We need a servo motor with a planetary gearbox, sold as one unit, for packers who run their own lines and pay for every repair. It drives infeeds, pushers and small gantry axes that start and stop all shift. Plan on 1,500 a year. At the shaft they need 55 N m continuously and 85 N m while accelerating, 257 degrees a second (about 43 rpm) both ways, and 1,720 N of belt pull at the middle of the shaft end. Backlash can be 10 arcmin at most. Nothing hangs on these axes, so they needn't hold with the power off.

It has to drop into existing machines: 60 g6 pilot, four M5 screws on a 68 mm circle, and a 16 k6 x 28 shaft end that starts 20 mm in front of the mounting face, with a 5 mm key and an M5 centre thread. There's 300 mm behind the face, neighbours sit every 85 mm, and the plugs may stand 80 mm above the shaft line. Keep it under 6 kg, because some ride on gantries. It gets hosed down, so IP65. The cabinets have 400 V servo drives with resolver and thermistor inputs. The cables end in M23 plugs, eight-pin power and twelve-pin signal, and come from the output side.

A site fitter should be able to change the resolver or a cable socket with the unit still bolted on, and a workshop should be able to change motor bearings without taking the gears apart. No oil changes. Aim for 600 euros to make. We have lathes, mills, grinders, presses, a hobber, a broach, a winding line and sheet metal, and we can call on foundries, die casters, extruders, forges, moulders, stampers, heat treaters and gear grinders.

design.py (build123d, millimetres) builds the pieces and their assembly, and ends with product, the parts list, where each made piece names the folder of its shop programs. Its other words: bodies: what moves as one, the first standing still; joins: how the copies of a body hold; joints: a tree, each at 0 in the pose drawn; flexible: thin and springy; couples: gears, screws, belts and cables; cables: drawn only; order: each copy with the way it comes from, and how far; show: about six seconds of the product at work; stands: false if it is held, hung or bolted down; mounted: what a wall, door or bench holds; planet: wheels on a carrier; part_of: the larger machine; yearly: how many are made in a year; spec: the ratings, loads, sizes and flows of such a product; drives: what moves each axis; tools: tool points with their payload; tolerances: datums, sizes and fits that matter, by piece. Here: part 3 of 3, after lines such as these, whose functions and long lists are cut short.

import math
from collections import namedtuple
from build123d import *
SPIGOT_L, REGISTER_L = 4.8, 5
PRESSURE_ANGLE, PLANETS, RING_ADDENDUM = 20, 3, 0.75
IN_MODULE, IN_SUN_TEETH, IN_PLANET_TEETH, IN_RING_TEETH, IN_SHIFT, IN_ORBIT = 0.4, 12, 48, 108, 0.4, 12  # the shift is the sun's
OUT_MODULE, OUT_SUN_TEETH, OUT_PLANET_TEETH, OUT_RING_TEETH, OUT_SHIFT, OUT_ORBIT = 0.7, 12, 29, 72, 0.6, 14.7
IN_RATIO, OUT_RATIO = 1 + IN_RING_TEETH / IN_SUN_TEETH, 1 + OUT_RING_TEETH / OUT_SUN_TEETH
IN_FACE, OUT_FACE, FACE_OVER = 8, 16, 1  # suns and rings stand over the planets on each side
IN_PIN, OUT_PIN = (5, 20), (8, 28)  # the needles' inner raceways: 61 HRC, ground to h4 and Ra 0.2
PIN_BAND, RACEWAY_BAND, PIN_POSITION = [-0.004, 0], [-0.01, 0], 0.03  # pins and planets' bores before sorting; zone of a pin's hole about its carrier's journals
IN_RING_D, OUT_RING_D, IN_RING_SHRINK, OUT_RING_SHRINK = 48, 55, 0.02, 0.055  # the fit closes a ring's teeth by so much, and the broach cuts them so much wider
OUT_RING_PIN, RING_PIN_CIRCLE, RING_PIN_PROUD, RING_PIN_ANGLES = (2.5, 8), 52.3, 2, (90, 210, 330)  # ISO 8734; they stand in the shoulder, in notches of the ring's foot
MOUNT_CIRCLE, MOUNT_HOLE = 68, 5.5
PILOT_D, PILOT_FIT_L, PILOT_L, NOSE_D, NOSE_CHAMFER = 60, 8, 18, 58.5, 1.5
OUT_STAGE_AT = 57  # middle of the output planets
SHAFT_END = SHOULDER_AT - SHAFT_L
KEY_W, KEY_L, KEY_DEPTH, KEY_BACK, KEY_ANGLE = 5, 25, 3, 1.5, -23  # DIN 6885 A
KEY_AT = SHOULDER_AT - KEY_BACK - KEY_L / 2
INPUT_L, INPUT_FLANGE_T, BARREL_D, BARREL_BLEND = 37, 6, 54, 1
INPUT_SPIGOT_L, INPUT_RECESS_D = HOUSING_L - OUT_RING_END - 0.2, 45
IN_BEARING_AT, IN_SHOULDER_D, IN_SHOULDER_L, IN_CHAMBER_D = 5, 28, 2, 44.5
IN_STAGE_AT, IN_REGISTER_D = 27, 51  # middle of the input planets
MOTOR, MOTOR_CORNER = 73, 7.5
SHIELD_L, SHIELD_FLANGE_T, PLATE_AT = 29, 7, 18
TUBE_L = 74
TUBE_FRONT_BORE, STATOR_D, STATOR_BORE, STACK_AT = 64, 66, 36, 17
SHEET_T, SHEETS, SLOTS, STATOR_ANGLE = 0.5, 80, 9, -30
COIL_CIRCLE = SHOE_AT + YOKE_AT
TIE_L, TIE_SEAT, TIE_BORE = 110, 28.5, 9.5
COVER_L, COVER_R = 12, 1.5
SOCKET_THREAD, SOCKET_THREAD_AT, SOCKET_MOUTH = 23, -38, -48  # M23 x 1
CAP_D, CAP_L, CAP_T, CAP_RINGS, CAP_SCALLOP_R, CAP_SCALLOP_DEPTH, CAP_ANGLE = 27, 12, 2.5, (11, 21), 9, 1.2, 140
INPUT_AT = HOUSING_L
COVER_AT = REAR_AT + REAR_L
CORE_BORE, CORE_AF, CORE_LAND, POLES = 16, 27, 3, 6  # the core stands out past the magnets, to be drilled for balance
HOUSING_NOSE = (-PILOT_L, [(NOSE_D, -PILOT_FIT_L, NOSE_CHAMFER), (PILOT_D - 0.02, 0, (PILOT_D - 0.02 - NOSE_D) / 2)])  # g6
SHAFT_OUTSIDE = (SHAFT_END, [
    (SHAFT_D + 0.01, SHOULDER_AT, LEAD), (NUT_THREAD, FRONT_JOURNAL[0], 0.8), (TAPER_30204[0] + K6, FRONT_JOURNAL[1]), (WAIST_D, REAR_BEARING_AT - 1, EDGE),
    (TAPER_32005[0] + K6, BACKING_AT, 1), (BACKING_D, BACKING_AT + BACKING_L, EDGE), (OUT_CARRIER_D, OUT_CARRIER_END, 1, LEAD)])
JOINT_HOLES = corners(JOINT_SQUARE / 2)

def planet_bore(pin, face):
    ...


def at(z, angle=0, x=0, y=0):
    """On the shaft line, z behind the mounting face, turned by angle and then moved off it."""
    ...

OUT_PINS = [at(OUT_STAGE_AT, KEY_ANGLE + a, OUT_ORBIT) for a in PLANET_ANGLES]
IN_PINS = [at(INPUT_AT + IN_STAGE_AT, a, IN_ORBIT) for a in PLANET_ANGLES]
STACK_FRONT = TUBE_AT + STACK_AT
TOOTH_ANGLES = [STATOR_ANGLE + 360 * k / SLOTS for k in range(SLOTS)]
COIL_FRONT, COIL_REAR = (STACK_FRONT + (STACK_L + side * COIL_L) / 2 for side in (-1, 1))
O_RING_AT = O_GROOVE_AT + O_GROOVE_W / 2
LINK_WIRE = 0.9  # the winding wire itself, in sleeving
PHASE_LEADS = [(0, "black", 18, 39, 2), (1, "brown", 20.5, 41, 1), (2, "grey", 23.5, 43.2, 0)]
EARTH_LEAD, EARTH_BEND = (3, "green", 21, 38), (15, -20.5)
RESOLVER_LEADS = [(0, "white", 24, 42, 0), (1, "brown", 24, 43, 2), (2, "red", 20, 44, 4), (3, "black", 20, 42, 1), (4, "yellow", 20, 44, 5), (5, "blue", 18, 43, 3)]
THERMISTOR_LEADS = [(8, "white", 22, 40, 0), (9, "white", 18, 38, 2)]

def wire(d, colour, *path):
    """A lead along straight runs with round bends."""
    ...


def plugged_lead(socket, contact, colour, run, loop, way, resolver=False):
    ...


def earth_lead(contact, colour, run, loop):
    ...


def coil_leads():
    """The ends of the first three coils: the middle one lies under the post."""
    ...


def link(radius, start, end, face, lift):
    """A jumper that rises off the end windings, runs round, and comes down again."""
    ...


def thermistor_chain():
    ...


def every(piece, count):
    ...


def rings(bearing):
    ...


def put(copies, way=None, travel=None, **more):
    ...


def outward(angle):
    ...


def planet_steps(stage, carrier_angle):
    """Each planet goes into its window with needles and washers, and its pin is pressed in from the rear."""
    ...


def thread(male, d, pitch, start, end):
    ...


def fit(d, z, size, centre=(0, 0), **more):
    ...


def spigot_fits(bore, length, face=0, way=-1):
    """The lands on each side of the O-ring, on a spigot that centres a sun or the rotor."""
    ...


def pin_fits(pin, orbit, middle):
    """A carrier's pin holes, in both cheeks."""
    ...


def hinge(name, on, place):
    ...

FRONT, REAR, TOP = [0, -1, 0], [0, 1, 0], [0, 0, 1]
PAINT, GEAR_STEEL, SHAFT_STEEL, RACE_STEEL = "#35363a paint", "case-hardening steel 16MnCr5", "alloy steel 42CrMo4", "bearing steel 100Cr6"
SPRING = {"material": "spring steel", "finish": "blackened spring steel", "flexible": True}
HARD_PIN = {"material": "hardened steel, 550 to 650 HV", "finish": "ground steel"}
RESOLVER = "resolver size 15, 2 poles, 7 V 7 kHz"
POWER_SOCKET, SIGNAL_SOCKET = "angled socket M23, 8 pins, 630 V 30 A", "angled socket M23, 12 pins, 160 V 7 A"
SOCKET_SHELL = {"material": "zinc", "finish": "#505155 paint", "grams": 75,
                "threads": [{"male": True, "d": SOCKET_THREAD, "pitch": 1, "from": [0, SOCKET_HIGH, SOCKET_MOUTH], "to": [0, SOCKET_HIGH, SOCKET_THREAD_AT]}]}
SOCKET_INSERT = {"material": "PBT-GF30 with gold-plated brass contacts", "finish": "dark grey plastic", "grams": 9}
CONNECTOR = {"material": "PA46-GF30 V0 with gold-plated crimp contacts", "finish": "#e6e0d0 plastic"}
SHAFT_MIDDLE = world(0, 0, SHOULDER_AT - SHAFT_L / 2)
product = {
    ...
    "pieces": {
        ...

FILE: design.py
        "Output ring pin": {"bought": "hardened dowel pin 2.5 m6 x 8, steel, ISO 8734", **HARD_PIN, "grams": 0.3},
        "Input ring pin": {"bought": "hardened dowel pin 2 m6 x 12, steel, ISO 8734", **HARD_PIN, "grams": 0.3},
        "Output needle cage": {"bought": "needle roller bearing cage K 8 x 11 x 8", "material": "bearing steel 100Cr6", "finish": "bright steel", "grams": 1.2},
        "Input needle cage": {"bought": "needle roller bearing cage K 5 x 8 x 8", "material": "bearing steel 100Cr6", "finish": "bright steel", "grams": 0.8},
        "Output thrust washer": {"bought": "shim ring 8 x 14 x 0.5, hardened steel, DIN 988", "material": "spring steel", "finish": "steel", "grams": 0.4},
        "Input thrust washer": {"bought": "shim ring 5 x 10 x 0.5, hardened steel, DIN 988", "material": "spring steel", "finish": "steel", "grams": 0.2},
        "Carrier bearing circlip": {"bought": "bore circlip DIN 472 32 x 1.2, groove 33.7 x 1.3", **SPRING, "grams": 2.3},
        "Rear bearing circlip": {"bought": "bore circlip DIN 472 28 x 1.2, groove 29.4 x 1.3", **SPRING, "grams": 1.8},
        "Hub circlip": {"bought": "shaft circlip DIN 471 15 x 1, groove 14.3 x 1.1", **SPRING, "grams": 0.7},
        "Wave spring": {"bought": "wave spring washer for a 32 mm bearing, 31.6 x 26.4 x 0.4, free height 3", **SPRING, "grams": 0.7},
        "Gearbox O-ring": {"bought": "ORING 52x1.5", "material": "rubber NBR"},
        "Flange O-ring": {"bought": "ORING 48x1.5", "material": "rubber NBR"},
        "Shield O-ring": {"bought": "ORING 61x1.5", "material": "rubber NBR"},
        "Rear O-ring": {"bought": "ORING 63x1.5", "material": "rubber NBR"},
        "Gearbox screw": {"bought": "ISO4762 M4x12", "finish": "blackened steel"},
        "Motor screw": {"bought": "ISO4762 M4x10", "finish": "blackened steel"},
        "Tie bolt": {"bought": f"ISO4762 M5x{TIE_L}", "finish": "blackened steel"},
        "Cover screw": {"bought": "ISO4762 M3x12", "finish": "blackened steel"},
        "Socket screw": {"bought": "ISO4762 M3x8"},
        "Resolver screw": {"bought": "ISO4762 M3x8"},
        "Earth screw": {"bought": "ISO4762 M4x8"},
        "Rotor nut": {"bought": "ISO7040 M8"},
        "Rotor washer": {"bought": "ISO7089 M8"},
        "Earth washer": {"bought": "serrated lock washer DIN 6798 A 4.3 x 8 x 0.5", "material": "spring steel", "finish": "zinc steel", "grams": 0.1},
        "Winding socket": {"bought": "wire-to-wire socket, 3 ways, 3 mm pitch, coding A, 600 V 8 A", **CONNECTOR, "grams": 0.9},
        "Winding plug": {"bought": "wire-to-wire plug, 3 ways, 3 mm pitch, coding A, 600 V 8 A", **CONNECTOR, "grams": 0.8},
        "Thermistor socket": {"bought": "wire-to-wire socket, 3 ways, 3 mm pitch, coding B, 600 V 8 A", **CONNECTOR, "grams": 0.8},  # the middle way is empty
        "Thermistor plug": {"bought": "wire-to-wire plug, 3 ways, 3 mm pitch, coding B, 600 V 8 A", **CONNECTOR, "grams": 0.7},
        "Resolver plug": {"bought": "wire-to-wire plug, 6 ways, 1.5 mm pitch, keyed, 50 V 1 A", **CONNECTOR, "grams": 0.3},
        "Earth lug": {"bought": "bare crimp ring terminal M4, 0.5-1.5 mm2", "material": "copper, tinned", "finish": "tin", "grams": 0.6},
        "Slot liner": {"bought": "slot liner, aramid paper 0.25 mm, class F", "material": "aramid paper", "finish": "#e8dfc0 plastic", "grams": 0.3, "flexible": True},
        "Slot wedge": {"bought": "slot wedge with phase separator, folded aramid paper 0.25 mm, class F", "material": "aramid paper", "finish": "#e8dfc0 plastic", "grams": 0.3, "flexible": True},
        "Stator coil": {"bought": "enamelled copper winding wire 0.4 mm, grade 2, class F, 84 turns, 400 V 6.6 A peak", "material": "copper", "finish": "copper", "grams": 11.5},  # the wire is bought, and needle wound on the stack
        "Thermistor": {"bought": "PTC thermistor 150 C, DIN 44082", "material": "ceramic in PTFE", "finish": "blue plastic", "grams": 0.2},
        "Rotor magnet": {"bought": "neodymium loaf magnet 14 x 4 x 40, crown R10, N38SH", "material": "neodymium", "finish": "nickel", "grams": 13},  # north and south out in turn
        "Rotor band": {"bought": "glass-fibre banding tape in epoxy, 0.3 mm", "material": "glass fibre", "finish": "#c9b77a plastic", "grams": 2.4},
        "Resolver stator": {"bought": RESOLVER, "material": "laminated silicon steel", "finish": "steel", "grams": 55},
        "Resolver winding": {"bought": RESOLVER, "material": "copper", "finish": "copper", "grams": 8},
        "Resolver socket": {"bought": RESOLVER, **CONNECTOR, "grams": 0.3},
        "Resolver rotor": {"bought": RESOLVER, "material": "laminated silicon steel", "finish": "steel", "grams": 27},
        "Socket gasket": {"bought": "flat gasket for M23 socket flange 25 x 25 x 0.6", "material": "rubber NBR", "finish": "black rubber", "grams": 0.2},
        "Socket flange": {"bought": "swivel flange 25 x 25 for angled socket M23", "material": "zinc", "finish": PAINT, "grams": 11},
        "Power socket": {"bought": POWER_SOCKET, **SOCKET_SHELL},
        "Power insert": {"bought": POWER_SOCKET, **SOCKET_INSERT},
        "Signal socket": {"bought": SIGNAL_SOCKET, **SOCKET_SHELL},
        "Signal insert": {"bought": SIGNAL_SOCKET, **SOCKET_INSERT},
        "Socket cap": {"bought": "protective cap M23 x 1", "material": "PP", "finish": "black plastic", "grams": 2.4, "threads": [thread(False, SOCKET_THREAD, 1, CAP_T, CAP_L)]},
    },
    "bodies": {
        "frame": ["Output housing-1"],
        "output": ["Output shaft-1", "Key-1", "Shaft nut-1", "Front taper bearing inner ring-1", "Rear taper bearing inner ring-1",
                   *every("Output planet pin", PLANETS), *every("Output thrust washer", 2 * PLANETS), *every("Output needle cage", 2 * PLANETS)],
        "input carrier": ["Input carrier-1", "Output sun-1", "Carrier bearing inner ring-1", "Hub circlip-1",
                          *every("Input planet pin", PLANETS), *every("Input thrust washer", 2 * PLANETS), *every("Input needle cage", PLANETS)],
        "rotor": ["Motor shaft-1", "Input sun-1", "Core key-1", "Rotor core-1", *every("Rotor magnet", POLES), "Rotor band-1", "Front motor bearing inner ring-1",
                  "Rear motor bearing inner ring-1", "Resolver spacer-1", "Resolver rotor-1", "Rotor washer-1", "Rotor nut-1"],
        **{f"{stage.lower()} planet {k}": [f"{stage} planet-{k}"] for stage in ("Output", "Input") for k in range(1, PLANETS + 1)},
    },
    "joins": [
        ["Key-1", "Output shaft-1", "press"],
        ["Shaft nut-1", "Output shaft-1", "glue"],  # locks the preload, and keeps the oil from passing along the thread
        *[[f"{side} taper bearing outer ring-1", "Output housing-1", "press"] for side in ("Front", "Rear")],
        *[[f"{side} taper bearing inner ring-1", "Output shaft-1", "press"] for side in ("Front", "Rear")],
        ["Output seal-1", "Output housing-1", "press"],
        ["Input seal-1", "Front shield-1", "press"],
        *[[f"{stage} ring gear-1", f"{stage} housing-1", "press"] for stage in ("Output", "Input")],
        *[[pin, "Output housing-1", "press"] for pin in every("Output ring pin", len(RING_PIN_ANGLES))],
        ["Input ring pin-1", "Input housing-1", "press"],
        *[[pin, "Output shaft-1", "press"] for pin in every("Output planet pin", PLANETS)],
        *[[pin, "Input carrier-1", "press"] for pin in every("Input planet pin", PLANETS)],
        ["Output sun-1", "Input carrier-1", "press"],
        ["Input sun-1", "Motor shaft-1", "press"],
        ["Carrier bearing inner ring-1", "Input carrier-1", "press"],
        *[[f"{side} motor bearing inner ring-1", "Motor shaft-1", "press"] for side in ("Front", "Rear")],
        ["Core key-1", "Motor shaft-1", "press"],
        ["Rotor core-1", "Motor shaft-1", "press"],
        *[[magnet, "Rotor core-1", "glue"] for magnet in every("Rotor magnet", POLES)],
        *[["Rotor band-1", magnet, "glue"] for magnet in every("Rotor magnet", POLES)],
        *[[f"Lamination-{k}", f"Lamination-{k + 1}", "weld"] for k in range(1, SHEETS)],  # three laser seams in the grooves of the stack's back, made once all sheets are stacked
        *[[sheet, "Stator housing-1", "press"] for sheet in every("Lamination", SHEETS)[2:]],  # shrunk in as one stack, with retaining compound; the first two lie in the relief
        *[[coil, "End insulator-1", "tie"] for coil in every("Stator coil", SLOTS)],  # wound round its tooth and both insulators, and varnished
        *[[f"Slot {paper}-{k}", f"Stator coil-{k}", "glue"] for paper in ("liner", "wedge") for k in range(1, SLOTS + 1)],  # impregnating varnish
        *[[post, "End insulator-2", "glue"] for post in every("Lead post", 2)],
        *[[f"{lead} socket-1", f"Lead post-{k}", "glue"] for k, lead in enumerate(("Winding", "Thermistor"), 1)],
        *[[f"{lead} plug-1", f"{lead} socket-1", "press"] for lead in ("Winding", "Thermistor", "Resolver")],
        *[[f"Thermistor-{k}", f"Stator coil-{k + 3}", "glue"] for k in (1, 2, 3)],
        ["Power socket-1", "Socket flange-1", "press"],
        ["Signal socket-1", "Socket flange-2", "press"],
    ],
    "joints": [
        hinge("output", "frame", at(0)),
        hinge("input carrier", "frame", at(INPUT_AT + IN_BEARING_AT)),
        hinge("rotor", "frame", at(STACK_FRONT)),
        *[hinge(f"output planet {k}", "output", place) for k, place in enumerate(OUT_PINS, 1)],
        *[hinge(f"input planet {k}", "input carrier", place) for k, place in enumerate(IN_PINS, 1)],
    ],

    "couples": [
        *[{"follows": f"output planet {k}", "drive": "output", "ratio": -OUT_RING_TEETH / OUT_PLANET_TEETH, "between": [f"Output planet-{k}", "Output ring gear-1"], "planet": True} for k in range(1, PLANETS + 1)],
        {"follows": "input carrier", "drive": "output", "ratio": OUT_RATIO, "between": ["Output sun-1", "Output planet-1"], "planet": True},
        *[{"follows": f"input planet {k}", "drive": "input carrier", "ratio": -IN_RING_TEETH / IN_PLANET_TEETH, "between": [f"Input planet-{k}", "Input ring gear-1"], "planet": True} for k in range(1, PLANETS + 1)],
        {"follows": "rotor", "drive": "input carrier", "ratio": IN_RATIO, "between": ["Input sun-1", "Input planet-1"], "planet": True},
    ],
    # 1 N m and 3000 rpm at the rotor, 94% through the gears; the inverter holds the output to the gearbox's 55 and 85 N m, which take 1.4 and 2.2 A
    "drives": [{"joint": "output", "by": ["Stator coil-1", "Rotor magnet-1"], "rated": 55, "peak": 85, "speed": round(3000 * 6 / (IN_RATIO * OUT_RATIO)), "brake": False}],
    "tools": [{"on": "Output shaft-1", "at": SHAFT_MIDDLE, "payload_kg": 175}],
    # Power: the inverter in the machine's cabinet, 3 x 400 V, 1.65 A, its limit set to 2.2 A; winding, wires and plugs bear the motor's 6.6 A peak.
    #   It also gives fuses, stop and safe torque off. No brake, fan or board.
    #   Power socket U, V, W through the winding plug to coils 3, 2, 1; each phase runs on through every third coil to the star point; earth to its own screw.
    # Feedback: the inverter's resolver input, 7 V 7 kHz, 70 mA: signal socket 1-2 excitation, 3-4 cosine, 5-6 sine, to the resolver plug.
    # Overtemperature: the inverter's PTC input, 2.5 V 1 mA: signal socket 9-10 through the thermistor plug to the three thermistors in series.
    "cables": [
        *[plugged_lead(0, *lead) for lead in PHASE_LEADS],
        earth_lead(*EARTH_LEAD),
        *coil_leads(),
        *[wire(LINK_WIRE, "orange", *link(COIL_CIRCLE / 2 + 2 * (k % 3 - 1), a + 6, a + 114, COIL_FRONT, -3.6)) for k, a in enumerate(TOOTH_ANGLES[:6])],
        *[wire(LINK_WIRE, "orange", *link(COIL_CIRCLE / 2, a + 4, a + 36, COIL_REAR, 3.6)) for a in TOOTH_ANGLES[6:8]],
        *[plugged_lead(1, *lead, resolver=True) for lead in RESOLVER_LEADS],
        *[plugged_lead(1, *lead) for lead in THERMISTOR_LEADS],
        *thermistor_chain(),
    ],
    # Screws go in with thread-locking adhesive, all but the earth screw. A taper bearing's cup is pressed in by itself, before its cone
    "order": [
        {"group": "stator", "steps": [
            put("Lamination-1"), *[put(sheet, REAR, 5) for sheet in every("Lamination", SHEETS)[1:]],
            put("End insulator-1", FRONT, 5), put("End insulator-2", REAR, 5), put(every("Slot liner", SLOTS), REAR, 55),
            put(every("Stator coil", SLOTS), in_place="wound"), put(every("Slot wedge", SLOTS), REAR, 60), put(every("Thermistor", 3), REAR, 5),
            put(every("Lead post", 2), REAR, 10), put(["Winding socket-1", "Thermistor socket-1"], REAR, 10)]},
        {"group": "motor body", "steps": [put("Stator housing-1"), put("@stator", REAR, 70)]},
        {"group": "rear shield", "steps": [put("Rear shield-1"), put(rings("Rear motor bearing"), FRONT, 20), put("Rear bearing circlip-1", FRONT, 10), put("Rear O-ring-1", FRONT, 10)]},
        # The banded rotor is balanced to G2.5 by drilling the core's ends; those holes differ from rotor to rotor and aren't drawn
        # Each bearing is pressed on by its inner ring alone, the rear one with a sleeve through the shield's hub while the shaft stands on its collar
        {"group": "rotor", "steps": [
            put("Motor shaft-1"), put("Input sun-1", FRONT, 25), put("Core key-1", outward(0), 10), put("Rotor core-1", REAR, 110),
            *[put(magnet, outward(90 + 360 * k / POLES), 10) for k, magnet in enumerate(every("Rotor magnet", POLES))],
            put("Rotor band-1", in_place="wound"), put("@rear shield", REAR, 60), put(rings("Front motor bearing"), FRONT, 50)]},
        {"group": "cover", "steps": [put("Rear cover-1"), put("Rear O-ring-2", FRONT, 10)]},
        # The motor is built, flash tested, zeroed and run by itself. Rods in the tie bolts' holes and a quill under the pinion keep the magnets off the bore as the rotor goes in.
        # Each M23 socket comes with its leads and their plugs, which pass through its port.
        {"group": "motor", "steps": [
            put("Front shield-1"), put("Input seal-1", FRONT, 20), put("Flange O-ring-1", FRONT, 10), put("Shield O-ring-1", REAR, 10), put("Wave spring-1", REAR, 25),
            put("@motor body", REAR, 15), put("@rotor", REAR, 150), put(every("Tie bolt", 4), REAR, 125),
            put("Resolver spacer-1", REAR, 35), put(["Resolver stator-1", "Resolver winding-1", "Resolver socket-1", "Resolver rotor-1"], REAR, 30),
            put("Rotor washer-1", REAR, 15), put("Rotor nut-1", REAR, 15), put(every("Resolver screw", 3), REAR, 25),
            put(every("Socket gasket", 2), TOP, 10), put(every("Socket flange", 2), TOP, 10), put(every("Socket screw", 8), TOP, 15),
            put(["Power socket-1", "Power insert-1"], TOP, 15), put(["Signal socket-1", "Signal insert-1"], TOP, 15),
            put("Earth lug-1", REAR, 30), put("Earth washer-1", REAR, 30), put("Earth screw-1", REAR, 35), put(["Winding plug-1", "Thermistor plug-1", "Resolver plug-1"], REAR, 20),
            put("@cover", REAR, 15), put(every("Cover screw", 4), REAR, 25)]},
        # Each ring, the output one chilled in dry ice, drops over its pins into a degreased housing warmed to 140 C, and shrinks tight; the planets are turned into mesh afterwards
        {"group": "output shaft", "steps": [put("Output shaft-1"), *planet_steps("Output", KEY_ANGLE), put(rings("Rear taper bearing"), FRONT, 90)]},
        {"group": "output stage", "steps": [
            put("Output housing-1"), put(every("Output ring pin", len(RING_PIN_ANGLES)), REAR, 40), put("Output ring gear-1", REAR, 30), put("@output shaft", REAR, 130),
            put(rings("Front taper bearing"), FRONT, 60), put("Shaft nut-1", FRONT, 45)]},
        {"group": "input carrier", "steps": [put("Input carrier-1"), *planet_steps("Input", 0), put("Output sun-1", FRONT, 25)]},
        {"group": "input stage", "steps": [
            put("Input housing-1"), put("Input ring pin-1", REAR, 20), put("Input ring gear-1", REAR, 20), put(rings("Carrier bearing"), FRONT, 25),
            put("Carrier bearing circlip-1", FRONT, 15), put("@input carrier", REAR, 70), put("Hub circlip-1", FRONT, 35), put("Gearbox O-ring-1", FRONT, 35)]},
        put("@motor"), put("@input stage", FRONT, 20), put(every("Motor screw", 4), FRONT, 80),
        put("@output stage", FRONT, 35),
        # A straight ball-end driver, leaning out by 11 degrees, reaches the gearbox screws past the motor's bevelled corners
        *[put(f"Gearbox screw-{k}", path=[[0, 13, 0], [-x, 0, y]]) for k, (x, y) in enumerate(JOINT_HOLES, 1)],
        # The unit stands nose up and is filled for life through the front bearing with synthetic oil, ISO VG 220, for the mounting position ordered:
        # shaft level 35 ml, shaft down 60 ml, shaft up 50 ml with the front bearing and the seal's lip packed with grease; neither is drawn
        put("Output seal-1", FRONT, 45),  # a foil under its lips lets the air out as it goes in
        put(every("Socket cap", 2), FRONT, 15), put("Key-1", outward(KEY_ANGLE), 10),
    ],
    "tolerances": {
        "Output housing": {"features": [fit(HOUSING_NOSE[1][1][0], -PILOT_FIT_L / 2, "js6"), fit(OUT_RING_D, OUT_STAGE_AT, "JS6")]},  # the pilot comes to 60 g6
        "Input housing": {"features": [*spigot_fits(OUT_RING_D, INPUT_SPIGOT_L), fit(IN_RING_D, IN_STAGE_AT, "JS6"), fit(IN_REGISTER_D, INPUT_L - 1, "JS6")]},
        "Front shield": {"features": [*spigot_fits(IN_REGISTER_D, SPIGOT_L), *spigot_fits(TUBE_FRONT_BORE, SPIGOT_L, SHIELD_L, 1)]},
        "Stator housing": {"features": [fit(TUBE_FRONT_BORE, O_RING_AT, "JS6"), fit(STATOR_D, TUBE_L - O_RING_AT, "JS6")]},
        "Rear shield": {"features": spigot_fits(STATOR_D, SPIGOT_L)},
        "Output shaft": {"features": [fit(SHAFT_OUTSIDE[1][0][0], KEY_AT, [-0.009, 0.002]), *pin_fits(OUT_PIN, OUT_ORBIT, OUT_STAGE_AT)]},  # the shaft end comes to 16 k6
        "Input carrier": {"features": pin_fits(IN_PIN, IN_ORBIT, IN_STAGE_AT)},
        **{f"{stage} planet pin": {"features": [fit(pin[0], pin[1] / 2, PIN_BAND, ra=0.2)]} for stage, pin in (("Output", OUT_PIN), ("Input", IN_PIN))},
        **{f"{stage} planet": {"features": [fit(planet_bore(pin, face)[1][0][0], face / 2, RACEWAY_BAND)]} for stage, pin, face in (("Output", OUT_PIN, OUT_FACE), ("Input", IN_PIN, IN_FACE))},
    },
    "show": [{"move": {"output": 180}, "seconds": 1.5}, {"move": {"output": 360}, "seconds": 1.5}, {"move": {"output": 0}, "seconds": 3}],
    "stands": False,
    "mounted": ["Output housing-1"],
    "part_of": "packaging machine",
    "spec": {
        "size": [MOTOR, COVER_AT + COVER_L - SHAFT_END, None],
        "grams": 5000,
        "volts": 400, "watts": 310, "ip": 65,
        "mates": [["Output housing-1", f"PCD {MOUNT_CIRCLE}"], ["Output shaft-1", "M5"]],
        "loads": [{"on": "Output shaft-1", "newtons": 1720, "way": [0, 0, -1], "at": SHAFT_MIDDLE}, {"joint": "output", "newton_metres": 85}],
    },
}
